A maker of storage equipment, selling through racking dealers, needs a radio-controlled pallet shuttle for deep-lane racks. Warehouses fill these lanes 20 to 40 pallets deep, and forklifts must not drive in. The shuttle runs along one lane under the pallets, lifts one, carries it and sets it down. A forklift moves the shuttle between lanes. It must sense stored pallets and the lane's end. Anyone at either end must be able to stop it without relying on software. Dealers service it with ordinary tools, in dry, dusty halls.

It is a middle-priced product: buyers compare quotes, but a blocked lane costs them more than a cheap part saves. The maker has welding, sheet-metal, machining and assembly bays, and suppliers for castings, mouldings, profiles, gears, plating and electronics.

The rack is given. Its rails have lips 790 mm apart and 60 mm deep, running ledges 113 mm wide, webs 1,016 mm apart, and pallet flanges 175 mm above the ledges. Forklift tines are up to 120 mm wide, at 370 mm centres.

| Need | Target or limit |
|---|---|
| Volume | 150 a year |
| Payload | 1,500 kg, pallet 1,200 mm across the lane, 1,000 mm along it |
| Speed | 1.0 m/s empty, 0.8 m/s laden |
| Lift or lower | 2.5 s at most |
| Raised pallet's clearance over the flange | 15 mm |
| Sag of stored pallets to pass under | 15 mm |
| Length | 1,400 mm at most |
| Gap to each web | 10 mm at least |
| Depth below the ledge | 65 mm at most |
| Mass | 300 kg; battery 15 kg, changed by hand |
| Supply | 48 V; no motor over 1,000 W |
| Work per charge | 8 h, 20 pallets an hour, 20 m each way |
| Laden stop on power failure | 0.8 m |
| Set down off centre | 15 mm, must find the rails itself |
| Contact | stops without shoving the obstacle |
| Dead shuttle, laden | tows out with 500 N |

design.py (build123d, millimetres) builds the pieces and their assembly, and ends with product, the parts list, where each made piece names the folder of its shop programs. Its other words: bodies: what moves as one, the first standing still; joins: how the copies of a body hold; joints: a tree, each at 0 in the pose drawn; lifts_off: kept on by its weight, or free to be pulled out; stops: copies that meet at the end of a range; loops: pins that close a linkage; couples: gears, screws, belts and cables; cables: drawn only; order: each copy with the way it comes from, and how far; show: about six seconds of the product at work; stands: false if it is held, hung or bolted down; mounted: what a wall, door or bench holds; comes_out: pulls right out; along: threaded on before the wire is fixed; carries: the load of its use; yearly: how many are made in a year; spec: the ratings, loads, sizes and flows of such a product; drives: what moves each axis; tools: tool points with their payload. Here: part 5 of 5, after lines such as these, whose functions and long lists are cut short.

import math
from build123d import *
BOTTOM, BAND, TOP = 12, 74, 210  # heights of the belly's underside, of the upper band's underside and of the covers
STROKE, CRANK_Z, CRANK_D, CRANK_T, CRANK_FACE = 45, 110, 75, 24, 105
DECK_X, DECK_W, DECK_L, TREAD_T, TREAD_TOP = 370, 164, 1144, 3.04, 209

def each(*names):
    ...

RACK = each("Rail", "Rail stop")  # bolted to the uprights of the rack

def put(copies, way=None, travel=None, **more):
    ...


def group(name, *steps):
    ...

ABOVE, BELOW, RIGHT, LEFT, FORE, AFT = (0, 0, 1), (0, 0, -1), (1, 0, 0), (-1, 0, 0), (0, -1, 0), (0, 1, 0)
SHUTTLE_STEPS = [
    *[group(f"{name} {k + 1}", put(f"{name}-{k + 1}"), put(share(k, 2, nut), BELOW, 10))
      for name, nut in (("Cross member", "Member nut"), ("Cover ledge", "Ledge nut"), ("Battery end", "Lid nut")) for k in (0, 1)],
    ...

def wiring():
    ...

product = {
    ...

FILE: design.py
    "couples": [
        {"follows": "drive axle", "drive": "travel", "between": ["Wheel tread-1", "Rail-1"], "friction": True},
        {"follows": "right idler", "drive": "travel", "between": ["Wheel tread-3", "Rail-1"], "friction": True},
        {"follows": "left idler", "drive": "travel", "between": ["Wheel tread-4", "Rail-2"], "friction": True},
        {"follows": "travel motor", "drive": "drive axle", "between": ["Travel pinion-1", "Axle sprocket-1"], "belt": "Travel chain-1"},
        {"follows": "lift motor", "drive": "lift", "between": ["Lift pinion-1", "Lift sprocket-1"], "belt": "Lift chain-1"},
        {"follows": "right crank", "drive": "lift", "between": ["Tie sprocket-3", "Tie sprocket-1"], "belt": "Tie chain-1"},
        {"follows": "left crank", "drive": "lift", "between": ["Tie sprocket-4", "Tie sprocket-2"], "belt": "Tie chain-2"},
    ],
    "drives": [
        {"joint": "travel", "by": ["Travel gearmotor-1", "Travel motor shaft-1"], "rated": 780, "peak": 2300, "speed": 1180, "brake": True},
        {"joint": "lift", "by": ["Lift gearmotor-1", "Lift motor shaft-1"], "rated": 400, "peak": 800, "speed": 90, "brake": True},
    ],
    "tools": [{"on": f"Tread plate-{k + 1}", "at": [s * DECK_X, 0, TOP], "payload_kg": 750} for k, s in enumerate((1, -1))],
    # 48 V: battery, 100 A -> plug and socket -> 60 A slow fuse -> contactor -> travel drive -> lift drive, in 10 mm2 wire; the return goes straight to the drives.
    #   Travel drive (25 A, 75 A peak) and lift drive (19 A, limited to 38 A), which never pull together, each have an orange motor cable, which also carries the
    #   brake pair from the drive's brake output, and a green encoder cable. Their common link is held to 58 V by a chopper and the brake resistor, 2.8 kW at peak.
    # 24 V, 4 A: 5 A fuse -> white button A -> white button B -> converter -> controller board, safety relay, and the logic and brake supply of both drives; 60 W in all.
    #   Either white button switches the shuttle off: the contactor drops, nothing draws current, and the battery comes out without load.
    #   The board feeds each end's bus node through a violet trunk cable (24 V, RS-485), commands the drives on a second RS-485 line, and reads the two lift switches.
    # 5 V, 0.2 A: made on the board.
    # Travel: 1.18 m/s empty and 0.9 m/s laden. From 2 m before a stored pallet (laser) or an end plate (corner sensors) it slows at 0.5 m/s2, over 1.4 m at most,
    #   to a creep of 0.1 m/s, from which it stops in 4 mm, within the safety edge's 10.
    # Stop: each end's stop button -> yellow cable -> safety relay -> yellow cable -> both drives, past the processor. The prompt contact is their
    #   quick stop, 0.7 s and 0.3 m when laden; 1 s later the delayed contacts take away both safe-torque-off channels and drop the contactor, and the spring brakes close.
    #   Whoever pressed it resets it with a blue button, and only if the contactor's mirror contact shows it open.
    # Safety edges: each has its own pair in the yellow cable and its own input on the relay. A pressed edge trips the quick stop, and that end's safe-direction output
    #   then bars the travel drive from moving toward it; contactor and torque stay on. The board reads which edge it is at its "edges" plug and backs off 50 at creep,
    #   which frees the edge and what it met. The bar lifts when the edge is free and the remote (through the board's resume output) or a blue button acknowledges.
    #   Travel against a bar takes the torque away.
    # Without power, or when a drive trips, the travel brake closes by itself: 1.1 kN at the wheels stops the laden shuttle in 0.67 m, and holds it.
    # Rescue, 24 V, 1.5 A from a rescue cart's battery: socket at either end -> blue cable -> release relay -> brake loop of each drive -> orange cable -> brake.
    #   Each brake has its own pin and relay, which switches it from the drive's output over to that supply only while the pin is fed. A dead shuttle then tows out
    #   with about 0.35 kN, laden, and a lift that stopped in mid-stroke lets its pallet down onto the rails.
    #   The motor then feeds the link, and the chopper, which needs no logic supply, brakes it through the resistor.
    "cables": wiring(),
    "order": [group("shuttle", *SHUTTLE_STEPS), put(each("Rail")), put(each("Rail stop"), ABOVE, 260), put("@shuttle", ABOVE, 260)],
    "show": [
        {"move": {"lift": 180}, "seconds": 2},
        {"move": {"travel": 400}, "seconds": 1.8},
        {"move": {"lift": 0}, "seconds": 2},
        {"move": {"travel": 0}, "seconds": 1.8},
    ],
    "carries": [{"on": each("Tread plate"), "newtons": 14700}],  # each plate lies flat on its deck, whose beam takes the load
    "stands": False,  # it hangs in its rails, which the rack's uprights hold
    "mounted": RACK,
    "spec": {
        "grams": 284000,
        "volts": 48, "watts": 1000, "run_hours": 8,
        "work": [{"drive": "lift", "by": "motor", "out": "right deck", "travel": STROKE, "newtons": 15100, "rated": 400000}],  # both decks and the laden pallet
    },
}
